**Background**
A builder of indoor 12 kV vacuum circuit breakers needs a spring operating mechanism: a self-contained module that stores energy, closes the three poles quickly, holds them closed and opens them on command. It sits behind the breaker's front panel, which guards it. Output is 1,500 a year. It is mid-priced switchgear: cost matters, but after reliable opening.

**Goals**
- Store at least 100 J for one closing, and finish the closing movement within 50 ms.
- Turn the pole shaft 30° and hold it closed against 100 N m without power.
- Recharge electrically within 10 s. Without supply, recharge by hand in at most 35 strokes of at most 150 N.
- Close and open by electrical command or by finger. Opening must still work at 70% of supply voltage.
- Ignore a closing command while the breaker is already closed.
- Show charged or discharged, open or closed, and the number of operations at the front.
- Cut both poles of the charging supply when charged, and give two separate charge signals.
- Last 10,000 operations with servicing.

**Constraints**
- At most 330 mm wide, 230 mm deep and 450 mm high, including everything that swings except the hand lever. At most 18 kg.
- Fits between two frame faces 105 mm apart. Each has three M8 fixings in a level row, spaced 55 and 45 mm from front to rear, and one M10 fixing 280 mm above the row and 4.5 mm behind its last hole.
- The pole shaft's axis lies 55 mm above that row and 13.5 mm behind its middle hole. Its coupling, 40 mm across, takes a 17 mm hexagon on the right. A pole link takes a 12 mm pin at 40 mm radius.
- Supply 220 V DC; indoor air from -25 to +40 °C.

**Design reasoning**

## What 50 ms and 100 N m ask

100 J in 50 ms is 2 kW, so a small motor must fill the springs slowly and a latch must let them go. The frame faces set two side plates, 105 mm over their outsides and 95 mm apart inside. All shafts run across them.

Three load cases size the module:
- **Charged:** the springs pull on their rod and cranks, perhaps for months.
- **Closed:** the poles' 100 N m and the opening spring's 32 N m rest on the trip latch.
- **Moving parts arriving:** the output lands on its pawl, the latches are thrown, and the poles fall open.

## Where the springs go

| Option | Consequence | Verdict |
|---|---|---|
| One spring between the plates | Takes the room of gear, cam and latches | Rejected |
| One spring outside one plate | 2,780 N overhung on one side; about 410 MPa in the shaft's neck | Rejected |
| Two tension springs, one outside each plate | 1,390 N each; about 205 MPa there | Chosen |

Each spring has 6.5 mm wire, 48 mm outside diameter and 16.5 working coils, at 15.4 N/mm. Hung discharged, it is already stretched 28 mm and pulls 430 N. A 31 mm crank stretches it 62 mm more, to 1,390 N. The pair stores 2 × (430 + 1,390)/2 × 0.062 = 113 J.

There are no hooks to break: drilled hangers screw into the end coils and swing on ball bearings. The wire works at up to about 650 MPa. The right spring stands 129 mm from the middle, the left 114 mm, because the hand lever and the brake lie on the right.

## Charging by motor and by hand

The springs ask at most 61 N m of the charging shaft. A 5.5 N m, 120 rpm gearmotor needs a reduction of 11 before losses; about 15 leaves a margin for friction and a weak supply. One stage with a 12-tooth, module 1.5 pinion would need a wheel of 179 teeth, 268 mm across, which is deeper than the whole space. Two stages, 31/13 and 75/12, give 14.9 and fit. At 92% efficiency they deliver 75 N m.

The hand lever turns a second 12-tooth pinion through a roller clutch. An 80° stroke moves the gear 12.8°. A clutch in the outer gear lets motor and hand drive work independently, and a backstop holds the load between strokes.

A pawl on the gear pushes a notched wheel on the shaft. A fixed pin lifts the pawl past dead centre, so the gear can run out freely. The shaft stops 6° past dead centre, where the springs push only 2 × 1,390 N × 2.9 mm = 8 N m. At 30 mm radius the closing latch therefore holds about 270 N. Its face is an arc about its own pivot, so this thrust does not turn it.

## Closing, and the energy left over

The cam lifts the output crank 30.7°. A pawl snaps in at 30°, and a buffer waits at 31°.

The poles do not use all the energy, so the shaft overruns by an estimated 70 to 110°. A plain backstop would trap it there, with about 66 J in the springs at 110°. Left free, it would swing back into the follower. A freewheel therefore drags a bronze drum round in a band brake on the return only. The band is set to slip at 32 N m.

A lever beside the closing latch props up the closing lever unless the output is open. This blocks a second closing.

## Letting go of 3 kN with a small coil

Closed, the pawl pushes with (100 + 32) N m / 0.042 m = 3.1 kN. With a friction of 0.15, sliding a catch from under that takes about 470 N, which is no job for a small solenoid. The pawl instead bears on a roller 26 mm off the trip latch's pivot, and the latch's tip is 149 mm away. That leaves 540 N on a 16 mm half-shaft with a cut-away. Turning it needs about 20 N at the plunger.

Both solenoids have conical poles, for pull at the start of the stroke. Their plungers end in the front buttons, so finger and coil use the same path.

The opening coil has 1,650 turns of 0.224 mm wire and draws 4.4 A. With 0.2 mm wire, 70% of the voltage might leave no more than the 20 N needed. The closing coil keeps the thinner wire, because its 2.8 A pass a microswitch rated at 3 A. At -25 °C, though, its copper falls to about 66 ohms and draws 3.3 A, so it needs more resistance or a stronger contact before release.

When the poles fall open, an arm of the output crank meets an oil damper. It absorbs 136 J × 22/25 = 120 J over the travel used, against an estimated 65 J. Polyurethane buffers catch the thrown latches.

## What 1,500 a year allows

Laser cutting avoids press tools. Investment casting suits the three cranks and the branched trip latch. Moulds pay only for shapes with ribs, hubs, flanges or curved shells.

| Pieces | Material | Process, and what it asks |
|---|---|---|
| Side plates | S235, 5 mm | Laser, then bore and ream; nickel |
| Spring cranks, output crank | 42CrMo4 | Investment casting, machined seats; 0.8 mm fillets |
| Trip latch | 16MnCr5 | Investment casting, hardened at its working faces |
| Main shafts, half-shaft | 16MnCr5 | Turn, harden, grind; undercuts at shoulders |
| Cam, notched wheel, pawls, closing latch | 16MnCr5 | Mill and harden; radii in inside corners |
| Gears | 42CrMo4 | Hob |
| Pinion shafts | 16MnCr5 | Turn and hob; run-out beyond the teeth |
| Spring rod, latch axle | 42CrMo4 | Turn; rounded loaded shoulders |
| Hangers, damper bar, brake band | S355 | Laser, then drill or bore |
| Brackets, shelf, bridge, yokes | DC01 | Laser and bend |
| Rollers | 100Cr6 | Turn, harden, grind |
| Hand lever, switch lever, bobbins | PA6-GF30 | Mould; 0.5° draft |
| Flags | ABS | Mould; 0.75° draft |
| Springs | Spring steel; stainless for the plungers | Coil |

Bought: gearmotor, damper, needle and ball bearings, clutches, freewheel, dry bushes, disc springs, four microswitches, counter and fasteners. Two switches cut the motor's poles and two signal.

## Building it from the left plate

1. Rivet the studs and press housings and sleeves into the plates, hone the bores, and add the bearings.
2. Build up the charging and output shafts on the bench.
3. Bolt the crossbars and switches to the left plate; set in shafts, latches, damper, bridge and motor.
4. Close with the right plate, then hook in the opening and trip-latch springs.
5. Fit outer gears, hand lever, brake and cranks.
6. Measure the solenoids, which look alike (closing 80 ohms, opening 50), and fit them with counter, flags and switch lever.
7. Screw the hangers into the closing springs, and stretch these onto their pins in a screw jig.
8. Set brake, half-shaft overlap and switches.

## Check against the brief

| Target | Verdict |
|---|---|
| 100 J | Met by calculation: 113 J; measure the preload on the first springs |
| 50 ms | To be tested; estimate 20 to 35 ms |
| 30° turn | Met: the pawl holds at 30° |
| Hold 100 N m | To be tested: 3.1 kN at rest, but the landing blow is estimated at 10 to 17 kN, for which pawl, pins and trip latch are sized but not yet proven |
| Recharge in 10 s | Met at rated speed: a full gear turn takes 7.5 s |
| 35 strokes, 150 N | Met: 29 strokes, about half of them loaded; 61 × 0.16 / 0.173 = 56 N before friction |
| Command or finger | Met: one plunger serves both |
| Open at 70% voltage | To be tested; estimate at least 27 N against 20 N, even if the pull falls with the square of the current: the 0.224 mm wire gives 1.25 times the ampere-turns of 0.2 mm wire, so 41 × (0.7 × 1.25 / 1.08)² = 27 N with the copper at +40 °C, where the thinner wire would leave 17 N. Before release the breaker's auxiliary switch, which isn't part of this module, must be checked for 4.4 A, and for 5.3 A at -25 °C |
| No second closing | Met: the closing lever is stopped after 1 mm, under 2°; the latch lets go at about 5° |
| Indicators, supply cut, signals | Met: two flags, counter, four switches |
| 10,000 operations | To be tested; intervals for greasing and for changing buffers are still to be laid down |
| 330 × 230 × 450 mm | Met: 291 × 200 × 403 mm, with the trip latch thrown; the coil leads loop to about 420 mm |
| 18 kg | To be weighed; estimate 14 to 16 kg |
| Frame and pole interfaces | Holes, shaft, hexagon and link pin met as drawn. The fit isn't shown: 105 mm of module between faces 105 mm apart needs a minus tolerance. The hand lever's lug passes the 40 mm coupling by under 1 mm; sum its tolerances and play, and shorten it if they use that up |
| -25 to +40 °C | Not yet met: at -25 °C the closing coil draws more than its microswitch's 3 A. The rest is to be tested, with grease and buffers cold |
| Mid-priced | Not costed; castings and bought units must be quoted |

These weak spots stay open:
- The output crank is one piece, so an opening command during closing takes effect only once the cam has passed. The breaker's builder must say whether that delay is allowed; if not, the crank needs a joint that releases.
- The pawl's grip after landing depends on rebound, and the run-down on the brake's torque. Both need measuring on the first module.
- The buffers' stiffness is assumed; inspect them after the first endurance run.
- The thrown trip latch reaches 27 mm behind the plates, and a little further as its buffer gives; the breaker must leave that space free.
- The left spring passes the counter's bracket by under 2 mm. If it whips across that gap in closing, the bracket's edge must be cut back.

design.py (build123d, millimetres) builds the pieces and their assembly, and ends with product, the parts list, where each made piece names the folder of its shop programs. Part 1 of 5:

FILE: design.py
import math

from build123d import *


# Spring operating mechanism of a 12 kV vacuum circuit breaker, drawn discharged and open.
# Shafts lie along x. A place is (y, z), y from the plates' front edges; an angle runs from +y toward +z.
# A name that ends in _X is a piece's place, or its span, along x.
# A torsion spring is its wire, coil radius, whole turns, pitch, the places of its two tips and the x of their hooks.
# Screws and nuts are set with thread lock, beside plastics a cyanoacrylate one; the earth screw is left dry. Teeth, needles, pivots and latching faces are greased.


def polar(centre, radius, angle):
    return (centre[0] + radius * math.cos(math.radians(angle)), centre[1] + radius * math.sin(math.radians(angle)))


def heading(start, end):
    return math.degrees(math.atan2(end[1] - start[1], end[0] - start[0]))


def about(centre, place):
    """A place, counted from a pivot."""
    return (place[0] - centre[0], place[1] - centre[1])


def swung(centre, own, angle):
    """Where a point of a lever lies when the lever stands at an angle on its pivot."""
    return polar(centre, math.hypot(*own), heading(AXIS, own) + angle)


def meet(a, from_a, b, from_b):
    """The place at these distances from a and b, to the left of the way from a to b."""
    apart = math.dist(a, b)
    return polar(a, from_a, heading(a, b) + math.degrees(math.acos((from_a**2 + apart**2 - from_b**2) / (2 * from_a * apart))))


def linked(pivot, low, follower, high, stroke):
    """Two levers, joined by a link from low to high: how far the second and the link turn, in the mean, for each degree of the first."""
    turn = 0.83 * stroke
    start, length, arm = swung(pivot, about(pivot, low), turn), math.dist(low, high), math.dist(follower, high)
    end = min(meet(start, length, follower, arm), meet(follower, arm, start, length), key=lambda place: math.dist(place, high))
    return [((heading(*now) - heading(*was) + 180) % 360 - 180) / turn for now, was in (((follower, end), (follower, high)), ((start, end), (low, high)))]


def width(span):
    return span[1] - span[0]


def tip_hole(spring, end):
    """The hole for one tip of a torsion spring lies so that the wire bears on its side."""
    d, _, turns, _, tips, _ = spring
    return polar(tips[end], (TIP_HOLE - d) / 2, heading(AXIS, tips[end]) + math.copysign(90, turns if end else -turns))


def resting_leg(pivot, radius, length, post, d):
    """The tip of a left-handed torsion spring's last leg, whose middle line touches a circle of diameter d round the post."""
    return swung(AXIS, (radius, -length), heading(pivot, post) + math.degrees(math.acos((radius + d / 2) / math.dist(pivot, post))))


AXIS = (0, 0)
UP, DOWN = (Align.CENTER, Align.CENTER, Align.MIN), (Align.CENTER, Align.CENTER, Align.MAX)

# Fits
RUN = 0.04  # off a journal
SLIP = 0.1  # off a driving hexagon, or what is pushed together by hand
PRESS = 0.03  # on a pressed seat
BUSHED = RUN + PRESS  # off a journal whose bronze bush closes in as it is pressed
UNDERSIZE = 0.02  # off the bore that takes a dowel or a ball bearing
CUP_FIT = 0.015  # off the bore that takes a drawn cup: the middle of N6
LOOSE = 0.2  # in a cut or moulded pivot
END_PLAY = 0.2
FORK_PLAY = 0.5  # each side of a roller, between cast cheeks
LEAD_IN, EDGE = 0.5, 0.3  # chamfers on a shaft's end, and at a bore's mouth or a plate's edge
CENTRE_HOLE = 4  # across its mouth, 60 degrees
UNDERCUT = (0.2, 1.5)  # depth and width, where the grinding wheel runs out at a shoulder
NECK_R, SHOULDER_R = 0.75, 0.5  # in the inside corners of hardened shafts
DRAFT, CAST_FILLET, MOULD_FILLET = 0.5, 0.8, 0.6
TIP_HOLE = 2  # takes the bent end of a torsion spring
CLEARANCE_HOLE = {3: 3.4, 4: 4.5, 5: 5.5, 6: 6.6, 8: 9}
TAP_DRILL = {3: 2.5, 4: 3.3, 5: 4.2, 6: 5, 8: 6.8, 25: 23.5}
BLIND_THREAD, DRILL_POINT = {4: (9, 11), 6: (14, 17), 8: (20, 24)}, 140  # depth of the thread and of the drilled hole, and the angle in which it ends
THREAD_RELIEF = (4.6, 1.5)  # of M6: diameter, width
RIVET_HEAD, RIVET_SPARE = 1.2, 0.7  # the depth of a stud's sunk head, and the length of tail that fills it

# Standard parts
HEX_HEAD = {6: (10, 4), 8: (13, 5.3)}  # across flats, height
CAP_HEAD = {3: (5.5, 2.5), 4: (7, 3), 5: (8.5, 4)}  # diameter, key
SUNK_HEAD = {3: (6.72, 2), 6: (13.44, 4)}  # diameter, key
NUT = {3: (5.5, 2.4), 4: (7, 3.2), 5: (8, 4.7), 6: (10, 5.2), 8: (13, 6.8), 25: (30, 8)}  # across flats, height; the last is the damper's own
CLINCH_BODY, CLINCH_SHANK = (8.7, 2), (6.4, 0.9)  # self-clinching nut M5: diameter, height
WASHER = {3: (3.2, 7, 0.5), 4: (4.3, 9, 0.8), 5: (5.3, 10, 1), 6: (6.4, 12, 1.6), 8: (8.4, 16, 1.6)}  # bore, outside, thickness
THICK_WASHER = (8.4, 23, 4)  # DIN 6340
WIDE_WASHER = (6.4, 18, 1.6)  # ISO 7093
DISC_SPRING, DISC_FREE = (8.2, 20, 1), 1.55  # bore, outside, thickness, and its height unloaded
CIRCLIP = {10: (9.6, 1.8, 3.3), 14: (13.4, 2.1, 3.5), 15: (14.3, 2.2, 3.6)}  # DIN 471: groove, back, lug
CIRCLIP_T, CIRCLIP_SLOT = 1, 1.1
E_CLIP_GROOVE, E_CLIP_D, E_CLIP_T, E_CLIP_SLOT = 5, 11, 0.7, 0.75  # DIN 6799
NEEDLE_BEARING = (20, 26, 12)  # HK2012: bore, outside, width
CLUTCH, CLUTCH_RING = (14, 20, 16), 2.5  # HF1416, and the bronze ring each side that takes the radial load
BACKSTOP = (14, 20, 26)  # HFL1426
FREEWHEEL = (25, 52, 15)  # CSK25: sprags with a ball bearing of their own, rated 85 N m; its wide play (C5) allows for the press fits that carry the torque
FREEWHEEL_RINGS, FREEWHEEL_BALL = [(FREEWHEEL[0], 38), (38.2, FREEWHEEL[1])], 6
ROLLER_BEARING = (8, 12, 8)  # HK0808, so that the closing latch rolls off with little force
HALF_BEARING = (10, 14, 10)  # HK1010
LATCH_BEARING = (20, 26, 20)  # HK2020, so that the loaded trip latch doesn't drag on the charging shaft
NEEDLES = {20: (26, 2, 1), 14: (14, 2, 1), 10: (18, 1.5, 0.5), 8: (15, 1.5, 0.5)}  # by bore: their number and diameter, and the cup's wall
HANGER_BEARING = (15, 32, 9)  # 6002
HANGER_RINGS = [(HANGER_BEARING[0], 20.4), (20.6, HANGER_BEARING[1])]
PINION_BUSH = (15, 17, 8, 0.6)  # wider than the clutches' seats, which pass through it
CLOSING_BUSH = (12, 14, 10, 0.6)

# Frame
PLATE_T, PLATE_H = 5, 403
INNER = 47.5
OUTER = INNER + PLATE_T
FOOT_L, WAIST_L, HEAD_L = 135, 146, 123
FOOT_HOLES = [(y, 12) for y in (17.5, 72.5, 117.5)]  # M8 to the breaker's frame
FIXING_HOLE, FIXING_D = (122, 292), 11  # M10 to the breaker's frame
LEAD_HOLE = (50, 357)
EARTH = (86, 353)
SPARE_HOLE = (16, 349)  # M4
TIE_WINDOWS, TIE_WINDOW = [(15, 363), (47, 363)], (19, 13)
NOTCH_Z, NOTCH_DEPTH = (212, 279), 65
REAR_WINDOW, UPPER_WINDOW = ((104, 240), (50, 46)), ((56, 321), (60, 32))  # middle and size; they lighten the plates and let grease be brought to the latches
TOP_BAR, TOP_BARS = 20, [(27, 393), (99, 393)]
TOP_POST_D = 14  # the rear one is round
BOTTOM_BAR, BOTTOM_BAR_AT = 16, (8, 57)
REAR_POST, POST_D = (137, 270), 12
STOP_ROD, STOP_ROD_END = (56, 37), 63
BUFFER, BUFFER_BORE, BUFFER_SEAT = (24, 18), 10, 10.4  # polyurethane, 90 Shore A: diameter and length
HOUSING_D, HOUSING_FLANGE = 32, (36, 2)
HOUSING_X = INNER - HOUSING_FLANGE[1]
HALF_HOUSING_D, HALF_HOUSING_FLANGE, HALF_HOUSING_X = 20, 23, OUTER - HALF_BEARING[2]
BUSH_D, BUSH_FLANGE = 20, (23, 4)
BUSH_END = OUTER + BUSH_FLANGE[1]
BACKSTOP_X, BACKSTOP_SEAT, BACKSTOP_COLLAR = 35, 23.5, 25

# Gearing
MAIN = (60, 134)
MODULE, SHIFT, BACKLASH = 1.5, 0.45, 0.1
HOB_R, HOB_TIP = 24.5, 1  # its radius, and the width at the tips of its teeth
GEAR_Z, UPPER_Z, LOWER_Z, OUTER_Z, MOTOR_Z = 75, 12, 12, 31, 13  # both pinion shafts have twelve teeth, so that they index in quarters
UPPER_ANGLE, LOWER_ANGLE, MOTOR_ANGLE = 110, 238, 100
UPPER = polar(MAIN, MODULE * (GEAR_Z + UPPER_Z) / 2, UPPER_ANGLE)
LOWER = polar(MAIN, MODULE * (GEAR_Z + LOWER_Z) / 2, LOWER_ANGLE)
MOTOR_SHAFT = polar(UPPER, MODULE * (OUTER_Z + MOTOR_Z) / 2, MOTOR_ANGLE)
GEAR_X, GEAR_BUSH = (-34.5, -22.5), (25, 29)
GEAR_HOLES, GEAR_HOLE_D = [polar(AXIS, 34, angle) for angle in (90, 270)], 28  # they lighten it
CLUTCH_SEAT, PINION_JOURNAL, PINION_SHOULDER = CLUTCH[0], PINION_BUSH[0] - RUN, INNER - END_PLAY
UPPER_D, UPPER_TEETH_END = 22, -22
LOWER_D, LOWER_TEETH_END, LOWER_COLLAR = 18, -16, (20, 8)
OUTER_GEAR_X, OUTER_GEAR_FACE, OUTER_HUB_D = (-78, -BUSH_END - END_PLAY), 11, 30
MOTOR_PINION_X = (-69, -55)
MOTOR_SHAFT_D, KEY, KEY_L, KEY_SUNK = 10, 3, 12, 1.8  # DIN 6885
KEYWAY = MOTOR_SHAFT_D / 2 + 1.4  # from the axis

# Gearmotor
MOTOR, MOTOR_D, MOTOR_CAP_X = (32, 246), 59, (67, 81)
GEARBOX, GEARBOX_L = (60, 55), 42
MOTOR_SCREW_PITCH, COVER_SCREW = 47, (7, 3.5)  # the heads on the gearbox's cover: diameter, height
MOTOR_SCREWS = [(MOTOR[0] + a * MOTOR_SCREW_PITCH / 2, MOTOR[1] + b * MOTOR_SCREW_PITCH / 2) for a in (-1, 1) for b in (-1, 1)]
MOTOR_SPIGOT = 18
MOTOR_NM, MOTOR_RPM, MOTOR_AMPS = 5.5, 120, 0.6

# Closing springs
ROD, ROD_D = (67, 381), 17
ROD_MIDDLE, ROD_FILLET = 20, 0.8  # its rounded shoulders locate it between the plates
SPRING_X = (-114, 129)
COLLAR_D, COLLAR_L, PIN_END = 23, 6, 6
CHEEK_D, CHEEK_L, CHEEK_BOSS = 35, 2, 0.5  # a cheek each side shuts a hanger in; its boss bears on the inner ring only
ROD_X = (SPRING_X[0] + HANGER_BEARING[2] / 2 + COLLAR_L, SPRING_X[1] - HANGER_BEARING[2] / 2 - COLLAR_L)  # between its outer shoulders
THROW = 31
DEAD_CENTRE = heading(MAIN, ROD)
CRANK_PIN = polar(MAIN, THROW, DEAD_CENTRE)
CHARGED = 186  # the shaft's turn from discharged to latched
OVERRUN = 110  # after a closing without load it runs on so far past discharged, and about 70 with full load
WIRE, SPRING_D, COIL_PITCH, COILS = 6.5, 48, 9.2, 20.3
COIL_R = (SPRING_D - WIRE) / 2
ACTIVE_COILS, FREE_PITCH = 16.5, 7.5  # the coils between the hangers, and their pitch before the spring is hung
SPRING_L = COILS * COIL_PITCH
SPRING_FREE = SPRING_L - ACTIVE_COILS * (COIL_PITCH - FREE_PITCH)
# Oil-tempered silicon-chromium valve spring wire, wound open, so without initial tension, and shot-peened. It has no hooks: a hanger is screwed into each end.
SPRING_GRADE, SPRING_MPA = "EN 10270-2 VDSiCr", 1760  # the coils work between 200 and 650 MPa
SPRING_RATE = 15.4  # N/mm
SPRING_PRELOAD = SPRING_RATE * (SPRING_L - SPRING_FREE)  # discharged, each is still stretched 28 and pulls 430 N
SPRING_PULL = round(SPRING_PRELOAD + SPRING_RATE * 2 * THROW, -1)  # charged; the pair gives 113 J, and asks 61 N m of the gear at most
LOWER_COILS, HANGER_COILS = 9.9, 10.25  # from the middle between the eyes: to the wire's lower end, and to a hanger's first hole
EYES = math.dist(CRANK_PIN, ROD)
HANGER_T, HANGER_R, HANGER_W, HANGER_L, HANGER_HOLE = 5, 19.5, 55, 37.5, 7.4  # it ends just short of the first free coil
FIRST_HOLE = EYES / 2 - HANGER_COILS * COIL_PITCH
HANGER_HOLES = [(COIL_R if k % 2 else -COIL_R, -FIRST_HOLE - k * COIL_PITCH / 2) for k in range(6)]  # the last is open to the edge
CRANK_HUB_D, CRANK_WEB, CRANK_TIP_R, CRANK_PIN_D, CRANK_REACH = 36, (11.5, 25.5), 11, 19, 55.5
CRANK_X = (SPRING_X[0] + CRANK_REACH, SPRING_X[1] - CRANK_REACH)  # the hubs' inner faces
CRANK_HUB_L, CRANK_SEAT = 18.5, 17  # the hub, and its length under the bolt's washer
CRANK_SHOULDER, CRANK_RECESS = CRANK_REACH - HANGER_BEARING[2] / 2 - CHEEK_L, THICK_WASHER[1] + 2

# Charging shaft
JOURNAL = NEEDLE_BEARING[0]
END_HEX, END_HEX_D, END_NECK, END_LEAD_IN = 17, 19.4, 16.5, 2
DRIVE_HEX, DRIVE_NECK, SHAFT_COLLAR = 21, 20, 32
DRIVE_HEX_D, DRIVE_HEX_R = 24, 0.6  # over the corners on a shaft; radius in the corners of a hardened hub
CAM_X, CAM_BASE, CAM_TOP = (-2, 10), 20, 49.4
CAM_START, CAM_FULL, CAM_TIP, CAM_FLANK_R = 146, 304, 310, 80
WHEEL_X, WHEEL_R, NOTCH_R = (-HOUSING_X + END_PLAY, GEAR_X[0] - END_PLAY), 22, 18
NOTCH_RELIEF = 2.2
SPACER_D = 28

# Rebound brake, outside the right plate
# The charging shaft runs forward freely in the freewheel. Swinging back from its overrun it drags the drum round in the band, which slips at 32 N m:
# the springs run down to within 25 degrees of discharged, where 3 J is left in them, and the cam stays clear of the follower.
FREEWHEEL_X = CRANK_X[1] - LEAD_IN - FREEWHEEL[2]
SLEEVE_SEAT = 63.5  # the sleeve is centred on the journal's end, and the right crank clamps it on this shoulder
DRUM_D, DRUM_LIP, DRUM_FLANGE = 58, 46, (62, 2)
BAND_X, BAND_R, BAND_GAP, BAND_ANGLE, BAND_BLEND = (60.8, 72.8), 32, 4, 30, 4  # the band floats with the drum; its post only keeps it from turning
BAND_BOLT, BAND_BOLT_HOLE, BAND_EARS = 42, 8.4, (49, 26)  # the bolt's distance from the axis; the ears' reach, and their height together
BAND_EYE, BAND_EYE_R, BAND_EYE_ROOT, BAND_PLAY = polar(AXIS, 39, -62), 8, 14, 0.5
BRAKE_POST, BRAKE_POST_D, BRAKE_POST_FOOT = swung(MAIN, BAND_EYE, BAND_ANGLE), 8, 13
DISCS, DISC_FITTED = 6, 1.14  # stacked face to face, they close the band with 1290 N

# Drive pawl
PAWL_T, PAWL_PIN, PAWL_EYE, HOLLOW_R = 6, 10, 8, 4.5
PAWL_SEAT, PAWL_HEAD, PAWL_RIM = (8, 11), (12, 5), (2, 1)  # of its pin; the rim keeps the spring on the head
DRIVE_PAWL_ANGLE = -7
DRIVE_PAWL = polar(MAIN, 36, DRIVE_PAWL_ANGLE)
DRIVE_NOSE = DRIVE_PAWL_ANGLE - 55  # the middle of the notch's face stands square to the pawl
DRIVE_TAIL = polar(AXIS, 16, DRIVE_PAWL_ANGLE + 50)
DRIVE_PAWL_X = GEAR_X[0] - END_PLAY - PAWL_T
DRIVE_SPRING_X = DRIVE_PAWL_X - 4.7
DRIVE_SPRING_TIPS = [polar(AXIS, 14, DRIVE_PAWL_ANGLE + 125), polar(AXIS, 13, DRIVE_PAWL_ANGLE + 226)]
DRIVE_SPRING = (0.8, 7, 2, 1.2, DRIVE_SPRING_TIPS, (15, 9))
DRIVE_SPRING_HOLE = swung(DRIVE_PAWL, tip_hole(DRIVE_SPRING, 0), 0)
LIFTER, LIFTER_D, DOWEL_L = polar(MAIN, 50, 178), 6, 16

# Closing latch and its release
CLOSING_PIVOT, AXLE_SPIGOT = (114, 183), (8.5, 4)  # the spigots take the knock with which the roller lands on the latch
CLOSING_X = (-21.5, -11.5)
HOLD_R, HOLD_ROLLER_D, ROLLER_PIN = 30, 16, 8
ROLLER_SEAT, ROLLER_COLLAR = 10, 13  # of its stud
LATCH_REACH = math.sqrt(math.dist(MAIN, CLOSING_PIVOT) ** 2 - HOLD_R**2)
HELD_AT = meet(MAIN, HOLD_R, CLOSING_PIVOT, LATCH_REACH)
HOLD_ROLLER = polar(MAIN, HOLD_R, heading(MAIN, HELD_AT) + CHARGED)
HOLD_ROLLER_X = (CLOSING_X[1] - ROLLER_BEARING[2], CLOSING_X[1])
CLOSING_ANGLE = heading(CLOSING_PIVOT, HELD_AT)
LATCH_L, LATCH_ROOT, LATCH_NOSE = LATCH_REACH - HOLD_ROLLER_D / 2, 11, 6  # its length, and its half widths
RELEASE_ARM = polar(AXIS, 15, 185)  # the same on latch and lever
CLOSING_SPRING_X = -44
LATCH_EAR, LATCH_ANCHOR = (-2, -15), (114, 205)
CLOSING_SPRING_TIPS = [polar(AXIS, 27, 104), swung(AXIS, LATCH_EAR, CLOSING_ANGLE)]
CLOSING_SPRING = (1.2, 9, -6, 2.7, CLOSING_SPRING_TIPS, (-3, 28))
LATCH_EAR_HOLE = swung(AXIS, tip_hole(CLOSING_SPRING, 1), -CLOSING_ANGLE)
HALF = (80, 282)
LINK_LOW, LINK_HIGH = swung(CLOSING_PIVOT, RELEASE_ARM, 0), swung(HALF, RELEASE_ARM, 0)
LINK_T, LINK_W, LINK_PIN, LINK_HEAD, LEVER_T = 2, 8, 4, (7, 1.2), 3
LINK_ROOM = LINK_T + 2 * END_PLAY
RELEASE_PIN, RELEASE_PIN_HEAD, RELEASE_EYE_R = 6, 8, 5  # the closing link's pins: one is pressed through the latch, the other riveted into the lever
RELEASE_BUSH_D, RELEASE_BORE = 14, 11

# Output
OUTPUT = (86, 67)
FOLLOWER_ARM, FOLLOWER_D, FOLLOWER_PIN, FOLLOWER_EYE, CAM_GAP = 52, 22, 12, 10, 2
FOLLOWER = meet(MAIN, CAM_BASE + CAM_GAP + FOLLOWER_D / 2, OUTPUT, FOLLOWER_ARM)
OPEN_ANGLE = heading(OUTPUT, FOLLOWER)
STROKE = OPEN_ANGLE - heading(OUTPUT, meet(MAIN, CAM_TOP + FOLLOWER_D / 2, OUTPUT, FOLLOWER_ARM))
CLOSED, OVERTRAVEL = 30, 31  # the crank falls back to the first from the top of the cam; at the second it meets the buffer
OUTPUT_HUB_D, OUTPUT_COLLAR, OUTPUT_BORE = 32, 26, (12, 100)  # the shaft is hollow from its left end
OUTPUT_X, OUTPUT_END = (-10, HOUSING_X - END_PLAY), (60, 76)
FORK_X = (CAM_X[0] - 1, CAM_X[1] + 1)
POLE_ARM, POLE_ANGLE, POLE_EYE, POLE_BOSS_R = 40, 15, 12, 11  # the eye takes the pin of the breaker's pole link
SPRING_LEVER_X = (-43, -35)
OPENING_STUD = polar(OUTPUT, 60, POLE_ANGLE)
OPENING_X, OPENING_WIRE, OPENING_D, OPENING_COILS, HOOK_SEAT = -22, 4, 26, 30, 10
HOOK_W, HOOK_RIM = 5, (15, 2.5)  # a rim each side keeps a hook on its seat
OPENING_STUD_FOOT = OPENING_X - HOOK_W / 2 - SPRING_LEVER_X[1]
OPENING_L, OPENING_FREE = math.dist(OPENING_STUD, REAR_POST) + HOOK_SEAT + OPENING_WIRE, 164  # it holds the output open with 18 N m, and pulls with 32 N m closed
POSITION_LOW = polar(OUTPUT, 23, POLE_ANGLE)
TAIL_L, TAIL_ROOT_R, TAIL_R = 42, 9, 5  # the spring lever's tails, whose flanks meet the buffer open and closed

# Oil damper, struck by an arm of the output crank. A loaded opening brings it 65 J of the 120 that it takes over this travel
DAMPER_D, DAMPER_PITCH, DAMPER_L, DAMPER_THREAD = 25, 1.5, 110, (-3, -100)
DAMPER_ROD, DAMPER_CAP, DAMPER_CH, DAMPER_NECK, DAMPER_STROKE, DAMPED = 8, 19, 9, 3, 25, 22  # the buffer stops the output before the rod is home
DAMPER_X, DAMPER_NOSE, NOSE_R, NOSE_ROOT_R = 16, polar(OUTPUT, 56, 4), 10, 11
DAMPER = (140, DAMPER_NOSE[1] + NOSE_R + DAMPER_CH + DAMPER_NECK + DAMPER_STROKE - DAMPED)  # its front end
DAMPER_BAR, DAMPER_EYE_R, DAMPER_FOOT, DAMPER_KNEE_X = (11, 16), 19, (15, 5), 2  # the bar's section; width and length of the foot at each plate
TENONS, TENON_L = [(124, 131), (133, 131)], 4.5  # left and right; they bear the damper's thrust in windows of the plates
SPRING_WAY, SPRING_WAY_R = 142, 16  # the bar is hollowed round the opening spring

# Trip latch, holding pawl and half-shaft
TRIP_X, TRIP_ARM_T, TRIP_HUB_D = (19.5, 39.5), 8, 34
TRIP_FORK, TRIP_FORK_FLOOR = (3.5, 16.5), 16
TRIP_LOBE = [(polar(AXIS, 35, 252), 9), (polar(AXIS, 45, 260), 5)]
TRIP_ROLLER, TRIP_ROLLER_D = polar(MAIN, 27.5, 251), 14  # ahead of the pivot, so that it rises off the pawl as the latch swings
# At rated load the roller bears 3.2 kN and the tip 540 N, which 20 N on the trip plate release. The chain is sized for the 10 to 17 kN with which the output lands on it.
TRIP_STOP, STOP_PIN = polar(MAIN, 32, 124), 5
TRIP_POST, TRIP_HOOK, TRIP_SPRING_X = (10, 162), (62, 178), 33
TRIP_WIRE, TRIP_SPRING_D, TRIP_COILS = 1.2, 8, 27
TRIP_SPRING_L, TRIP_SPRING_FREE = math.dist(TRIP_POST, TRIP_HOOK) + 4 + TRIP_WIRE, 46
TRIP_SWING, TRIP_RESET, TRIP_THROAT_R = 12, 0.8, 6  # unloaded, the tip stands so far off the half-shaft, which can then turn back
TRIP_FACE, TRIP_FACE_L = 94, 7  # the flank leans, so that its flat bears on the half-shaft and not its edge
TRIP_FRONT, TRIP_BACK, TRIP_BEAK = 5.5, (27, 108), (-22, 143)  # the beak holds the half-shaft open until the latch is home again
TRIP_WINDOW = [((7, 54), 6), ((14, 94), 4)]  # it lightens the arm
LATCH_BUFFER, FINGER_R, FINGER_ROOT = (24, 30), 4, ((24, 84), 10)  # the latch's finger rests behind one buffer, and swings clear over the damper
LANDING_ANGLE, LANDING = 60, (-13, 34)  # the flank that lands on the other buffer: its slope, and its reach each way
LANDING_PAD, FINGER_PAD_R = (22, 12), 6  # flank and fingertip are as wide as the hub here, to spread the blow over the buffers
LATCH_BUFFER_X, AXLE_FILLET = INNER - LATCH_BUFFER[1], 1.2  # the latch axle's shoulder is rounded beside its buffer
FINGER = polar(REAR_POST, LATCH_BUFFER[0] / 2 + FINGER_R, 300)
STOP_GAP = 0.9  # the stop pin only backs up the upper buffer
HOLD_PAWL_X, HOLD_PAWL_T, HOLD_EYE = 24.5, 10, 10  # the holding pawl shares the follower's pin
HOLD_LAND, HOLD_CORNER_R, HOLD_UNDERSIDE = 4.5, 3, (5, 3)  # its face reaches further past the line of thrust than it can rebound; depth under that line at eye and nose
PAWL_PAD_D, PAWL_PAD_X = 18, (HOLD_PAWL_X - 1.5, HOLD_PAWL_X - END_PLAY)
HOLD_PAWL_CLOSED = polar(OUTPUT, FOLLOWER_ARM, OPEN_ANGLE - CLOSED)
HOLD_PAWL_L = math.dist(HOLD_PAWL_CLOSED, TRIP_ROLLER) - TRIP_ROLLER_D / 2
HOLD_CORNER = -math.degrees(HOLD_LAND / HOLD_PAWL_L)
HOLD_BACK = HOLD_CORNER - math.degrees(math.acos((HOLD_EYE - HOLD_CORNER_R) / (HOLD_PAWL_L - HOLD_CORNER_R)))  # the way its back faces
HOLD_PAWL_ANGLE = heading(FOLLOWER, TRIP_ROLLER) - math.degrees(math.acos((HOLD_EYE + TRIP_ROLLER_D / 2) / math.dist(FOLLOWER, TRIP_ROLLER))) - HOLD_BACK  # open, it lies under the roller
HOLD_SNAP = HOLD_PAWL_ANGLE - CLOSED - heading(HOLD_PAWL_CLOSED, TRIP_ROLLER)
HEEL_PIN, HEEL_PIN_D, HEEL_PIN_L, HEEL_L, HEEL_R = polar(OUTPUT, 32, OPEN_ANGLE), 8, 35, 19, 4
HOLD_PIN, HOLD_SEAT, HOLD_HEAD = 14, (FOLLOWER_PIN, PAWL_PAD_X[1] - OUTPUT_X[0]), (16, 11)
HOLD_SPRING_X, HOLD_WIRE, HOLD_COIL_R, HOLD_HOOK = HOLD_PAWL_X + HOLD_PAWL_T + 3.4, 2.2, 9.6, 20  # it presses the pawl home with 1 N m
HOLD_HOOK_DEPTH = HOLD_UNDERSIDE[0] + width(HOLD_UNDERSIDE) * HOLD_HOOK / HOLD_PAWL_L + HOLD_WIRE / 2
HOLD_SPRING_TIPS = [swung(AXIS, (HOLD_HOOK, HOLD_HOOK_DEPTH), HOLD_PAWL_ANGLE), resting_leg(FOLLOWER, HOLD_COIL_R, 21, HEEL_PIN, HEEL_PIN_D + HOLD_WIRE)]  # under the pawl, and on the heel's pin
HOLD_SPRING = (HOLD_WIRE, HOLD_COIL_R, -2, 2.5, HOLD_SPRING_TIPS, (-11, 0))
HALF_D, HALF_X, HALF_CUT_X, HALF_CUT_R = 16, (-8, 32), (17.5, 29.5), 1
HALF_TURN, RELEASE_TURN, LATCH_GAP = 17, 18, 0.5
TRIP_PLATE_T, TRIP_FLAT, TRIP_FLAT_W, TRIP_SCREWS_X = 2.5, 6, 21, (-1, 9)
PADDLE_Y = HALF[0] - TRIP_FLAT - TRIP_PLATE_T
SETTING, SETTING_L = (66, 313), 16  # the tip of the screw that sets the half-shaft's overlap on the trip latch to 1.7
HALF_SPRING_X, HALF_ARBOR = HALF_X[1] + 1, 13
HALF_SPRING_TIPS = [(-TRIP_FLAT + 0.5, 20), polar(AXIS, 16, 330)]
HALF_SPRING = (1, 7.75, 6, 1.2, HALF_SPRING_TIPS, (-7, 19))
HALF_SPRING_HOLE = swung(HALF, tip_hole(HALF_SPRING, 1), 0)

# Overtravel stops: a buffer on a stud in each plate catches the closing latch and the trip plate when a plunger has thrown them
BUFFER_STUD_D, BUFFER_STUD_FOOT, BUFFER_BEAD = 10, 17, (12, 1.5)
CLOSING_STOP_ARM, TRIP_PLATE_STOP_ARM = 35, 50
LATCH_TAPER = math.atan((LATCH_ROOT - LATCH_NOSE) / (LATCH_L + 1))
CLOSING_STOP = swung(CLOSING_PIVOT, (CLOSING_STOP_ARM, -LATCH_ROOT * math.cos(LATCH_TAPER) - BUFFER[0] / 2), CLOSING_ANGLE + math.degrees(LATCH_TAPER) - RELEASE_TURN)
TRIP_PLATE_STOP = swung(HALF, (BUFFER[0] / 2 - TRIP_FLAT, TRIP_PLATE_STOP_ARM), -RELEASE_TURN)

# Closing interlock: a lever beside the closing latch, which props the closing lever up unless the pole arm of the open output holds it aside
INTERLOCK_X, INTERLOCK_SWING = (-7.5, -4.5), 4
INTERLOCK_TAB, INTERLOCK_TAB_H, INTERLOCK_TAB_L = (113, 287), 10, 17  # on the closing lever: its lower front edge, height and length
INTERLOCK_LEDGE, INTERLOCK_GAP = 4.5, 1
INTERLOCK_KNEE, INTERLOCK_FOOT_R = (143, 148), 4
INTERLOCK_FOOT = polar(OUTPUT, POLE_ARM + POLE_BOSS_R + INTERLOCK_FOOT_R, POLE_ANGLE)
INTERLOCK_SEAT, INTERLOCK_ARBOR, INTERLOCK_RIM = 15, (17, 3.5), (22, 5)  # of its bush: diameters, and where they end
INTERLOCK_SPRING_X, INTERLOCK_WIRE, INTERLOCK_COIL_R = INTERLOCK_X[1] + 1.5, 1, 10
INTERLOCK_REST = (TENONS[0][0] - DAMPER_BAR[0] / 2, TENONS[0][1] + DAMPER_BAR[1] / 2)
INTERLOCK_SPRING_TIPS = [polar(AXIS, 20, 94), resting_leg(CLOSING_PIVOT, INTERLOCK_COIL_R, 51, INTERLOCK_REST, INTERLOCK_WIRE)]  # in the lever, and before the damper's bar
INTERLOCK_SPRING = (INTERLOCK_WIRE, INTERLOCK_COIL_R, -3, 1.5, INTERLOCK_SPRING_TIPS, (-5, 10))

# Solenoids
SOLENOID_X, SOLENOID = (-24.5, 24.5), (11, 322)
YOKE_W, YOKE_H, YOKE_L, YOKE_T, YOKE_BEND = 30, 35, 44, 2, 1.5
BUTTON_D, BUTTON_L = 8, 15
STAKE_HEAD, GUIDE_HEAD_H = 15, 2.5  # guide, pole and the yoke's tabs are staked to one width
STAKE_HOLE, STAKE_H, STAKE_NECK = 13, 1, (12.5, 0.6)  # the neck lets a shoulder seat on the sheet
POLE_D, POLE_HOLE = 16, 4.3
GUIDE_BORE, GUIDE_X = 13, (3.5, 18)  # the guide's cup carries the flux into the plunger over the whole stroke
STOP_WASHER = (9, 12.5, 0.5)  # brass, so that the plunger doesn't cling to the cup's floor
CORE_D, CORE_X, PLUNGE = 12.6, (GUIDE_X[0] + STOP_WASHER[2], 27), 13
FREE_RUN = 1  # before a push pin strikes
CONE_L, CONE_SLOPE = 8, 0.35  # conical faces keep the pull above 40 N from the start
POLE_X = (CORE_X[1] - CONE_L + PLUNGE, YOKE_L - YOKE_T)
PUSH_PIN, PUSH_PIN_NOSE, PIN_SEAT = 4, 1.5, 8
RETURN_WIRE, RETURN_D, RETURN_COILS, RETURN_FREE = 0.4, 5.6, 16, 38  # it presses with 1.5 N at rest and 2.8 N pulled in, and the push pin guides it
RETURN_X, SPRING_POCKET = (20, 43), 6
BOBBIN_D, BOBBIN_WALL, BOBBIN_RIM, BOBBIN_FILLET, COIL_D = 28, 1, 1.8, 0.4, 25.5  # over a flange, the winding is more than 3 from the yoke
BOBBIN_X, BOBBIN_TUBE, BOBBIN_FLANGE = (YOKE_T + 0.1, YOKE_L - YOKE_T - 0.1), POLE_D + SLIP + 2 * BOBBIN_WALL, 2
COIL_X = (BOBBIN_X[0] + BOBBIN_FLANGE, BOBBIN_X[1] - BOBBIN_FLANGE)
COIL_TURNS, COIL_WIRE, COIL_AMPS = (2100, 1650), (0.2, 0.224), (2.8, 4.4)  # closing and opening: 80 and 50 ohms at 220 V. The first stays below the 3 A of the microswitch in its circuit
WRAP_D, SPLICES_D, SPLICES_X = 27, 6, (12, 32)  # the leads are spliced to the winding and bound down under the wrap
SHELF_T, SHELF_W, SHELF_Y, TAB_W, TAB_ROOT, TAB_BLEND = 3, 85, (3, 56), 32, 40, 3.5
SHELF_Z = SOLENOID[1] - YOKE_H / 2
YOKE_SCREWS = [(-9, 10), (9, 34)]  # across and along a yoke
BRIDGE_T, BRIDGE_Y, BRIDGE_DROP = 2.5, (11, 59), 17
BRIDGE_Z = SHELF_Z - SHELF_T
REST_W, REST_TOP = 12, 319  # the bridge's tabs, on which the closing lever and the half-shaft rest
BRIDGE_SCREWS, SHELF_SCREW_Z = [(16, 291), (54, 291)], 292
BRIDGE_SPARE, BRIDGE_SPARE_D = polar(BRIDGE_SCREWS[0], math.dist(*BRIDGE_SCREWS) / 2, 0), 4

# Handle
HANDLE_X, HANDLE_HUB_R, HANDLE_WALL, HANDLE_WEB, HANDLE_RIB, HANDLE_RIBS = (62, 80), 25, 2.5, 2, 1.6, 11
HANDLE_TOP, HANDLE_TOP_R, HANDLE_BELLY, HANDLE_NECK = (-34, 170), 8.5, (-36.5, 70), (-5.5, 18)  # from the hub
HANDLE_INSERT, HANDLE_INSERT_X = 27, (-7, 7)  # the hub's hexagon, across flats and from the handle's middle
HANDLE_HUB_D, HANDLE_HUB_X = 25, (BUSH_END + END_PLAY - sum(HANDLE_X) / 2, width(HANDLE_X) / 2)  # its round ends
HANDLE_SPOKE = 25  # the angle of the first of six round the hub
HANDLE_POST, HANDLE_POST_D, HANDLE_SWING = (19, 120), 8, 80
HANDLE_POST_FOOT, HANDLE_POST_L = (13, 8.5), 27
LUG_REACH, LUG_ROOT_R, LUG_TIP_R = 35, 16, 6  # it passes a coupling of 40 on the output's hexagon
HANDLE_LUG = swung(AXIS, about(LOWER, meet(MAIN, BAND_R + LUG_TIP_R, LOWER, LUG_REACH)), -HANDLE_SWING)
HANDLE_SPRING_X = OUTER + 0.9  # its first coil lies on the plate
HANDLE_SPRING_TIPS = [polar(AXIS, 24, 60), swung(AXIS, (20, 1.55), HANDLE_SPOKE + 240)]  # in the plate, and against a spoke
HANDLE_SPRING = (1.4, 14.5, 4, 1.75, HANDLE_SPRING_TIPS, (-5, 16))
HANDLE_SPRING_HOLE = swung(LOWER, tip_hole(HANDLE_SPRING, 0), 0)

# Flags, switches and counter
YELLOW, WHITE = (17, 243), (15, 315)
YELLOW_ANGLE, WHITE_ANGLE, WHITE_LIP = 132, 236, 10  # of their spokes; the white shell begins so far before its spoke
FLAG_X, FLAG_R, FLAG_ARC, FLAG_WALL, FLAG_DRAFT = (-110.5, -72.5), 42, 68, 2.5, 0.75
FLAG_HUB, FLAG_SPOKE, FLAG_FILLET = (13, 14), (7.5, 4), 0.8
FLAG_EYE, FLAG_EYE_BOSS = (16, 2), (7, 10)
FLAG_HUB_X = (FLAG_X[1] - FLAG_HUB[1], FLAG_X[1])
STUD_D, STUD_SHOULDER = 6, 9
SPINDLE_D, FLAG_BUSH_D = 8, 11
FLATS, FLATS_L = 6.4, FLAG_HUB[1] + 0.4  # they turn the flag, and the nut tightens on their end
FLAG_ARM, FLAG_ARM_ANGLE, FLAG_ARM_X = 11, 44, (SPRING_LEVER_X[0], SPRING_LEVER_X[0] + LEVER_T)
POSITION_EYE, POSITION_KNEES = 4.5, [((110.5, 151), 4.5), ((95.5, 186), 4.5), ((101, 292), 6), ((88, 327), 8)]  # the link's bends, and its half widths there
POSITION_HIGH, POSITION_SLOT = polar(WHITE, FLAG_ARM, FLAG_ARM_ANGLE), (5.5, 4.3)  # the link's upper eye lies across its travel
EYE_PLAY = (1.5, 0.5)  # along and across an arm, for a wire's upper hook
LEVER, LEVER_ANGLE, LEVER_R, LEVER_SWING = (22, 97), 6, 8, 33
LEVER_X, PAD_X, PAD = (-86, -64), (-100, -59), (39, 59)
HUMP, HUMP_H = (21, 40), 1.2  # the latched crank stands on it, and the switches' buttons are half way down
FLAG_WIRE_EYE, COUNTER_WIRE_EYE = (11, 1.5), (16.5, 1.5)  # on the lever
FLAG_WIRE, COUNTER_WIRE, LEVER_HOOKS_X = 2.5, 1.5, -71
FLAG_WIRE_LOW, COUNTER_WIRE_LOW = swung(LEVER, FLAG_WIRE_EYE, LEVER_ANGLE), swung(LEVER, COUNTER_WIRE_EYE, LEVER_ANGLE)
FLAG_WIRE_HIGH = swung(YELLOW, FLAG_EYE, YELLOW_ANGLE)
LEVER_STOP = swung(LEVER, (52, LEVER_R + STOP_PIN / 2), LEVER_ANGLE)
LEVER_ANCHOR, LEVER_SPRING_X = (22, 113), -57
LEVER_SPRING_TIPS = [swung(AXIS, (15, -3.4), LEVER_ANGLE), (-5.2, 16.5)]
LEVER_SPRING = (0.8, 5.5, 2, 1.1, LEVER_SPRING_TIPS, (-10, 0.5))
SWITCH, SWITCH_SIZE, SWITCH_T, SWITCHES = (54, 65.5), (30, 23), 11.3, 4
SWITCH_R, SWITCH_PAD_T = 6.5, 6
SWITCH_SLOT = (3, 3.6)  # travel and width: the stack is set so that it cuts the motor off 3 degrees past dead centre
SWITCH_HOLES = [(-11.1, 5.15), (11.1, -5.15)]
SWITCH_SCREWS = [swung(SWITCH, hole, 0) for hole in SWITCH_HOLES]
SWITCH_BUTTON, SWITCH_BUTTON_D, SWITCH_TRAVEL = (10, 20), 4, 5
TERMINAL, TERMINAL_L, TERMINAL_HOLE = (6.3, 0.8), 9, 1.6  # flat tabs to DIN 46244
TERMINAL_ROOT = SWITCH_SIZE[0] / 2 - 1.5  # between barriers
FRONT_TERMINALS, TERMINAL_DROOP = (6.5, -2.5), 58  # the contact that makes when the springs are charged
REAR_TERMINALS = (-1, -7)  # the contact that breaks then
SWITCH_X = [-OUTER - SWITCH_PAD_T - (k + 1) * SWITCH_T for k in range(SWITCHES)]
BRACKET_Y, BRACKET_T, BRACKET_BEND, BRACKET_X, BRACKET_Z, BRACKET_STEP = 10, 3, 2, -96, (131, 178), (-67, 164)  # its outer edge stands back from the swinging closing spring
BRACKET_SCREWS = [(4.5, 184), (4.5, 171)]
COUNTER, COUNTER_X, COUNTER_H, COUNTER_FOOT = (0, 153), (-94.5, -70), 18, (18.5, 33, 1.5)
COUNTER_SCREWS = [(-83, COUNTER[1] + way * 13) for way in (-1, 1)]
COUNTER_ARM_X = (-58, -57)
COUNTER_EYE = swung(COUNTER, COUNTER_WIRE_EYE, LEVER_ANGLE)

# Leads
LEAD_PITCH, LEADS_Y = 2.2, 47
MOTOR_LEADS = 310  # where they leave the end cap
GROMMETS, GROMMET, GROMMET_LIP = [(108, 37), (108, 29)], (10, 7), (13, 1.5)  # left and right; hole and bore
CLIPS, CLIP_BORE, CLIP_T, CLIP_W, CLIP_REACH = [(95, 208), (109, 125), (108, 52)], 4, 1, 8, 8  # outside the right plate
CLIP_X, CLIP_SCREWS = OUTER + CLIP_T + CLIP_BORE / 2, [(y + CLIP_REACH, z) for y, z in CLIPS]
BAR_CLIP = (20, TOP_BARS[0][0] + TOP_BAR / 2 + CLIP_T + CLIP_BORE / 2, TOP_BARS[0][1])  # behind the front bar, for the coils' leads


# Sketches and features that many pieces share


def side(x=0):
    return Plane.YZ.offset(x)


def boss(d, span, *places, mode=Mode.ADD):
    with BuildSketch(side(span[0])) as circles:
        with Locations(*(places or [AXIS])):
            Circle(d / 2)
    extrude(circles.sketch, amount=width(span), mode=mode)


def bore(d, span, *places):
    boss(d, span, *places, mode=Mode.SUBTRACT)


def seat(d, span, *places):
    """A bore that fits, or that lies open to the hand, with a chamfer at each mouth."""
    start, end = span
    with BuildSketch() as section:
        Polygon((start, 0), (end, 0), (end, d / 2 + EDGE), (end - EDGE, d / 2), (start + EDGE, d / 2), (start, d / 2 + EDGE), align=None)
    for place in places or [AXIS]:
        revolve(Pos(0, *place) * section.sketch, Axis((0, *place), (1, 0, 0)), mode=Mode.SUBTRACT)


def tapped_hole(d, mouth, inward):
    (threaded, drilled), core = BLIND_THREAD[d], TAP_DRILL[d] / 2
    with BuildSketch(Plane(mouth, x_dir=inward, z_dir=(0, 0, 1))) as section:
        Polygon((0, 0), (0, d / 2), (threaded, d / 2), (threaded, core), (drilled, core), (drilled + core / math.tan(math.radians(DRILL_POINT / 2)), 0), align=None)
    revolve(section.sketch, Axis(mouth, inward), mode=Mode.SUBTRACT)


def tapped_ends(d, span):
    for x, inward in zip(span, (1, -1)):
        tapped_hole(d, (x, 0, 0), (inward, 0, 0))


def centre_holes(shaft):
    ends = shaft.faces().filter_by(Plane.YZ).sort_by(Axis.X)
    with Locations(ends[0], ends[-1]):
        Cone(0, CENTRE_HOLE / 2, CENTRE_HOLE * math.sqrt(3) / 2, align=DOWN, mode=Mode.SUBTRACT)


def hexagon(flats, span, mode=Mode.ADD, angle=DEAD_CENTRE, corner=0):
    with BuildSketch(side(span[0])) as section:
        RegularPolygon(flats / 2, 6, major_radius=False, rotation=angle)
        if corner:
            fillet(section.vertices(), corner)
    extrude(section.sketch, amount=width(span), mode=mode)


def mill_hexagon(flats, span, angle=DEAD_CENTRE):
    with BuildSketch(side(span[0])) as waste:
        Circle(flats)
        RegularPolygon(flats / 2, 6, major_radius=False, rotation=angle, mode=Mode.SUBTRACT)
    extrude(waste.sketch, amount=width(span), mode=Mode.SUBTRACT)


def rims(piece, d, *faces):
    """The round edges of this diameter at these x."""
    return piece.edges().filter_by(GeomType.CIRCLE).filter_by(lambda edge: any(math.dist((2 * edge.radius, edge.arc_center.X), (d, x)) < 0.001 for x in faces))


def groove(d, start, wide):
    with BuildSketch(side(start)) as ring:
        Circle(d / 2 + 3)
        Circle(d / 2, mode=Mode.SUBTRACT)
    extrude(ring.sketch, amount=wide, mode=Mode.SUBTRACT)


def undercut(d, shoulder, way):
    groove(d - 2 * UNDERCUT[0], shoulder, way * UNDERCUT[1])


def neck(d, shoulder, way):
    """A round-bottomed groove, in which a driving hexagon runs out at its shoulder."""
    with BuildSketch() as section:
        with Locations((shoulder + way * NECK_R, d / 2 + SHAFT_COLLAR / 2)):
            SlotOverall(SHAFT_COLLAR, 2 * NECK_R, rotation=90)
    revolve(section.sketch, Axis.X, mode=Mode.SUBTRACT)


def stepped(start, *steps, hole=0, lead_in=LEAD_IN):
    """Half the section of a turned piece on the x axis; a step is its diameter and the x at which it ends."""
    corners, x = [(start, hole / 2)], start
    for d, end in steps:
        corners += [(x, d / 2), (end, d / 2)]
        x = end
    with BuildSketch() as section:
        Polygon((x, hole / 2), *dict.fromkeys(corners[::-1]), align=None)
        if lead_in:
            chamfer([section.vertices().group_by(Axis.X)[k].sort_by(Axis.Y)[-1] for k in (0, -1)], lead_in)
        if lead_in and hole:
            chamfer(section.vertices().group_by(Axis.Y)[0], EDGE)
    return section.sketch


def web(*circles, plane=Plane.XY):
    """The outline of a lever: each circle, a place and a radius, is joined to the next by tangents."""
    with BuildSketch(plane) as outline:
        for place, radius in circles:
            with Locations(place):
                Circle(radius)
        for (a, ra), (b, rb) in zip(circles, circles[1:]):
            way, spread = heading(a, b), math.degrees(math.acos((ra - rb) / math.dist(a, b)))
            Polygon(polar(a, ra, way - spread), polar(b, rb, way - spread), polar(b, rb, way + spread), polar(a, ra, way + spread), align=None)
    return outline.sketch


def round_hollows(outline, radius):
    """Fillets the inside corners of a sketch, for the cutter that mills it."""
    face = outline.sketch_local.face()
    hollows = [corner for corner in outline.vertices() if sum(face.is_inside(polar((corner.X, corner.Y), 0.1, angle)) for angle in range(0, 360, 5)) > 37]
    fillet(hollows, radius)


def round_roots(piece, radius):
    """Fillets the inside edges of a moulding, where its walls, ribs and bosses meet."""
    solid = piece.solid()

    def hollow(edge):
        middle, across = edge @ 0.5, Plane(edge @ 0.5, z_dir=edge % 0.5).x_dir * 0.05
        ways = [across.rotate(Axis((0, 0, 0), edge % 0.5), angle) for angle in range(10, 180, 20)]
        return any(solid.is_inside(middle + way) and solid.is_inside(middle - way) for way in ways)

    fillet(piece.edges().filter_by(hollow), radius)

def teeth(count, shift, plane):
    """Involute teeth of 20 degrees, with one tooth on the plane's first axis."""
    pitch, pressure = MODULE * count / 2, math.radians(20)
    base, root, tip = pitch * math.cos(pressure), pitch + MODULE * (shift - 1.25), pitch + MODULE * (shift + 1)
    at_base = (math.pi / 2 + 2 * shift * math.tan(pressure) - BACKLASH / MODULE) / count + math.tan(pressure) - pressure
    radii = [max(base, root) + (tip - max(base, root)) * share for share in (0, 0.1, 0.3, 0.6, 1)]
    flank = [(r, math.degrees(at_base - math.tan(math.acos(base / r)) + math.acos(base / r))) for r in radii]
    foot, step = flank[0][1], 360 / count
    with BuildLine() as tooth:
        for way in (-1, 1):
            Spline(*[polar(AXIS, r, way * half) for r, half in flank])
            if root < base:
                Line(polar(AXIS, root, way * foot), polar(AXIS, base, way * foot))
        ThreePointArc(*[polar(AXIS, tip, way * flank[-1][1]) for way in (-1, 0, 1)])
        ThreePointArc(*[polar(AXIS, root, on) for on in (foot, step / 2, step - foot)])
    with BuildSketch(plane) as wheel:
        make_face([edge.rotate(Axis.Z, k * step) for k in range(count) for edge in tooth.edges()])
    return wheel.sketch


def run_out(count, x):
    """The hob leaves the shaft in an arc beyond each gap of a pinion."""
    root, deep = MODULE * (count / 2 + SHIFT - 1.25), 2.5 * MODULE
    tip = HOB_TIP / 2
    wide = tip + deep * math.tan(math.radians(20))
    with BuildSketch(side(x)) as gap:
        Polygon((root, -tip), (root + deep, -wide), (root + deep, wide), (root, tip), align=None)
    with BuildPart(mode=Mode.PRIVATE) as cut:
        revolve(gap.sketch, Axis((x, root + HOB_R, 0), (0, 0, 1)), 35)
    add([Rot(360 * (k + 0.5) / count, 0, 0) * cut.part for k in range(count)], mode=Mode.SUBTRACT)


def in_mesh(direction, wheel, pinion):
    """The angle of a pinion that lies in this direction from a wheel at angle 0."""
    return direction + 180 + (180 + direction * wheel) / pinion


def folded(corners, thickness, radius, plane):
    """The section of bent sheet whose middle line runs through the corners."""
    with BuildSketch(plane) as section:
        with BuildLine():
            FilletPolyline(*corners, radius=radius + thickness / 2)
        trace(line_width=thickness)
    return section.sketch


def wire_section(path, d):
    with BuildSketch(Plane(path @ 0, z_dir=path % 0)) as section:
        Circle(d / 2)
    return section.sketch


def bent_wire(d, line):
    with BuildPart() as rod:
        sweep(wire_section(line, d), line)
    return rod.part


def link_line(d, pivot, corners):
    """The middle line of a wire link, counted from its lower hook; a corner is an x and a place."""
    with BuildLine() as path:
        FilletPolyline(*[(x, *about(pivot, place)) for x, place in corners], radius=1.2 * d)
    return path.wire()


def ring(inside, outside, length):
    with BuildPart() as piece:
        revolve(stepped(0, (outside, length), hole=inside, lead_in=EDGE), Axis.X)
    return piece.part


def riveted_stud(d, sheet, steps, staked):
    """Its tail goes through the sheet from x = 0: upset into a countersink, or as it is turned."""
    with BuildPart() as stud:
        if staked:
            revolve(stepped(-sheet, (d, 0), *steps, lead_in=EDGE), Axis.X)
            with Locations(side(-sheet)):
                Cone(d / 2 + RIVET_HEAD, d / 2, RIVET_HEAD, align=UP)
        else:
            revolve(stepped(-sheet - RIVET_SPARE, (d - SLIP, 0), *steps, lead_in=EDGE), Axis.X)
        groove(d - 2 * EDGE, 0, -STAKE_NECK[1])  # lets the shoulder seat
    return stud.part


def rivet_holes(d, x, way, *places):
    """For the tails of studs; countersunk in the face at x, which looks this way."""
    with Locations(*[Plane((x, *place), z_dir=(way, 0, 0)) for place in places]):
        CounterSinkHole(d / 2, d / 2 + RIVET_HEAD, 2 * PLATE_T, 90)


def torsion_line(d, radius, turns, pitch, tips, hooks):
    """Coils along x from 0, left-handed if the turns are negative. Each leg runs out to its tip, and is bent there along x to its hook."""
    hand = math.copysign(1, turns)
    first, last = (heading(AXIS, tip) + way * hand * math.degrees(math.acos(radius / math.hypot(*tip))) for tip, way in zip(tips, (1, -1)))
    height = pitch * (abs(turns) + hand * (last - first) % 360 / 360)
    with BuildLine() as path:
        coils = Helix(pitch, height, radius, lefthand=hand < 0)
        for end in (0, 1):
            knee = swung(AXIS, tips[end], -first)
            FilletPolyline(coils @ end, (*knee, end * height), (*knee, hooks[end]), radius=1.5 * d)
    return Plane((0, 0, 0), x_dir=(0, *polar(AXIS, 1, first)), z_dir=(1, 0, 0)).from_local_coords(path.wire())


def torsion_spring(sizes):
    return bent_wire(sizes[0], torsion_line(*sizes))


def tension_spring(d, outside, coils, length):
    """Along z, with a hook at each end; the length runs between the middles of the hooks' wire."""
    r = (outside - d) / 2
    hooks = (0, -1, r), (1, 1, length - r)
    with BuildPart() as spring:
        with BuildLine(Plane.XY.rotated((0, 0, 90))) as path:
            body = Helix((length - 4 * r) / coils, length - 4 * r, r, center=(0, 0, 2 * r))
            for end, way, eye in hooks:
                Spline(body @ end, (0, way * r, eye), tangents=[(body % end) * way, (0, 0, way)])
        line = Wire(path.line.edges())
        sweep(wire_section(line, d), line)
        for end, way, eye in hooks:
            with BuildSketch(Plane((-way * r, 0, eye), x_dir=(way, 0, 0), z_dir=(0, 0, way))):
                Circle(d / 2)
            revolve(axis=Axis((0, 0, eye), (0, 1, 0)), revolution_arc=180)
        with Locations((0, 0, length / 2)):
            Box(2 * outside, 2 * outside, length + 0.2, mode=Mode.INTERSECT)  # the hooks' crowns end at the fitted length
    return spring.part


# Frame


def side_plate(outside, tenon, *windows):
    """What both plates have; outside is the x of the face that looks away from the frame."""
    through = (0, PLATE_T)
    with BuildPart() as plate:
        with BuildSketch(side()) as outline:
            with BuildLine():
                Polyline((HEAD_L, 368), (HEAD_L, 383), (105, PLATE_H), (9, PLATE_H), (0, 391), (0, 0), (FOOT_L, 0), (FOOT_L, 100), (WAIST_L, 125), (WAIST_L, 325), (126, 325))
                throat = JernArc((126, 325), (-1, 0), 15, -90)
                TangentArc(throat @ 1, (HEAD_L, 368), tangent=throat % 1)
            make_face()
            fillet(outline.vertices().filter_by(lambda corner: round(corner.X) not in (111, 126)), 6)
            for place, size in windows:
                with Locations(place):
                    RectangleRounded(*size, 8, mode=Mode.SUBTRACT)
        extrude(amount=PLATE_T)
        with Locations((PLATE_T / 2, *tenon)):
            Box(PLATE_T, *[size + LOOSE for size in DAMPER_BAR], mode=Mode.SUBTRACT)
        bore(CLEARANCE_HOLE[8], through, *TOP_BARS)
        seat(CLEARANCE_HOLE[8], through, *FOOT_HOLES)
        seat(FIXING_D, through, FIXING_HOLE)
        bore(CLEARANCE_HOLE[6], through, STOP_ROD)
        bore(CLEARANCE_HOLE[5], through, *BRIDGE_SCREWS)
        seat(ROD_D, through, ROD)
        with Locations(Plane((PLATE_T - outside, *ROD), z_dir=(-1 if outside else 1, 0, 0))):
            CounterSinkHole(ROD_D / 2, ROD_D / 2 + ROD_FILLET, PLATE_T, 90)
        seat(HOUSING_D, through, MAIN, OUTPUT)
        seat(BUSH_D, through, LOWER)
        seat(HALF_HOUSING_D, through, HALF)
        seat(AXLE_SPIGOT[0], through, CLOSING_PIVOT)
        with Locations(*[Plane((outside, *place), z_dir=(1 if outside else -1, 0, 0)) for place in (BOTTOM_BAR_AT, REAR_POST)]):
            CounterSinkHole(CLEARANCE_HOLE[6] / 2, SUNK_HEAD[6][0] / 2, PLATE_T, 90)
    return plate.part


def open_rims(face):
    """The outline of a side plate, and the windows that nothing fills."""
    return [rim for rim in face.wires() if rim.edges().filter_by(GeomType.LINE) and rim.bounding_box().size.Y > max(DAMPER_BAR)]


def break_edges(plate):
    chamfer([edge for face in plate.faces().filter_by(Plane.YZ) for rim in open_rims(face) for edge in rim.edges()], EDGE)
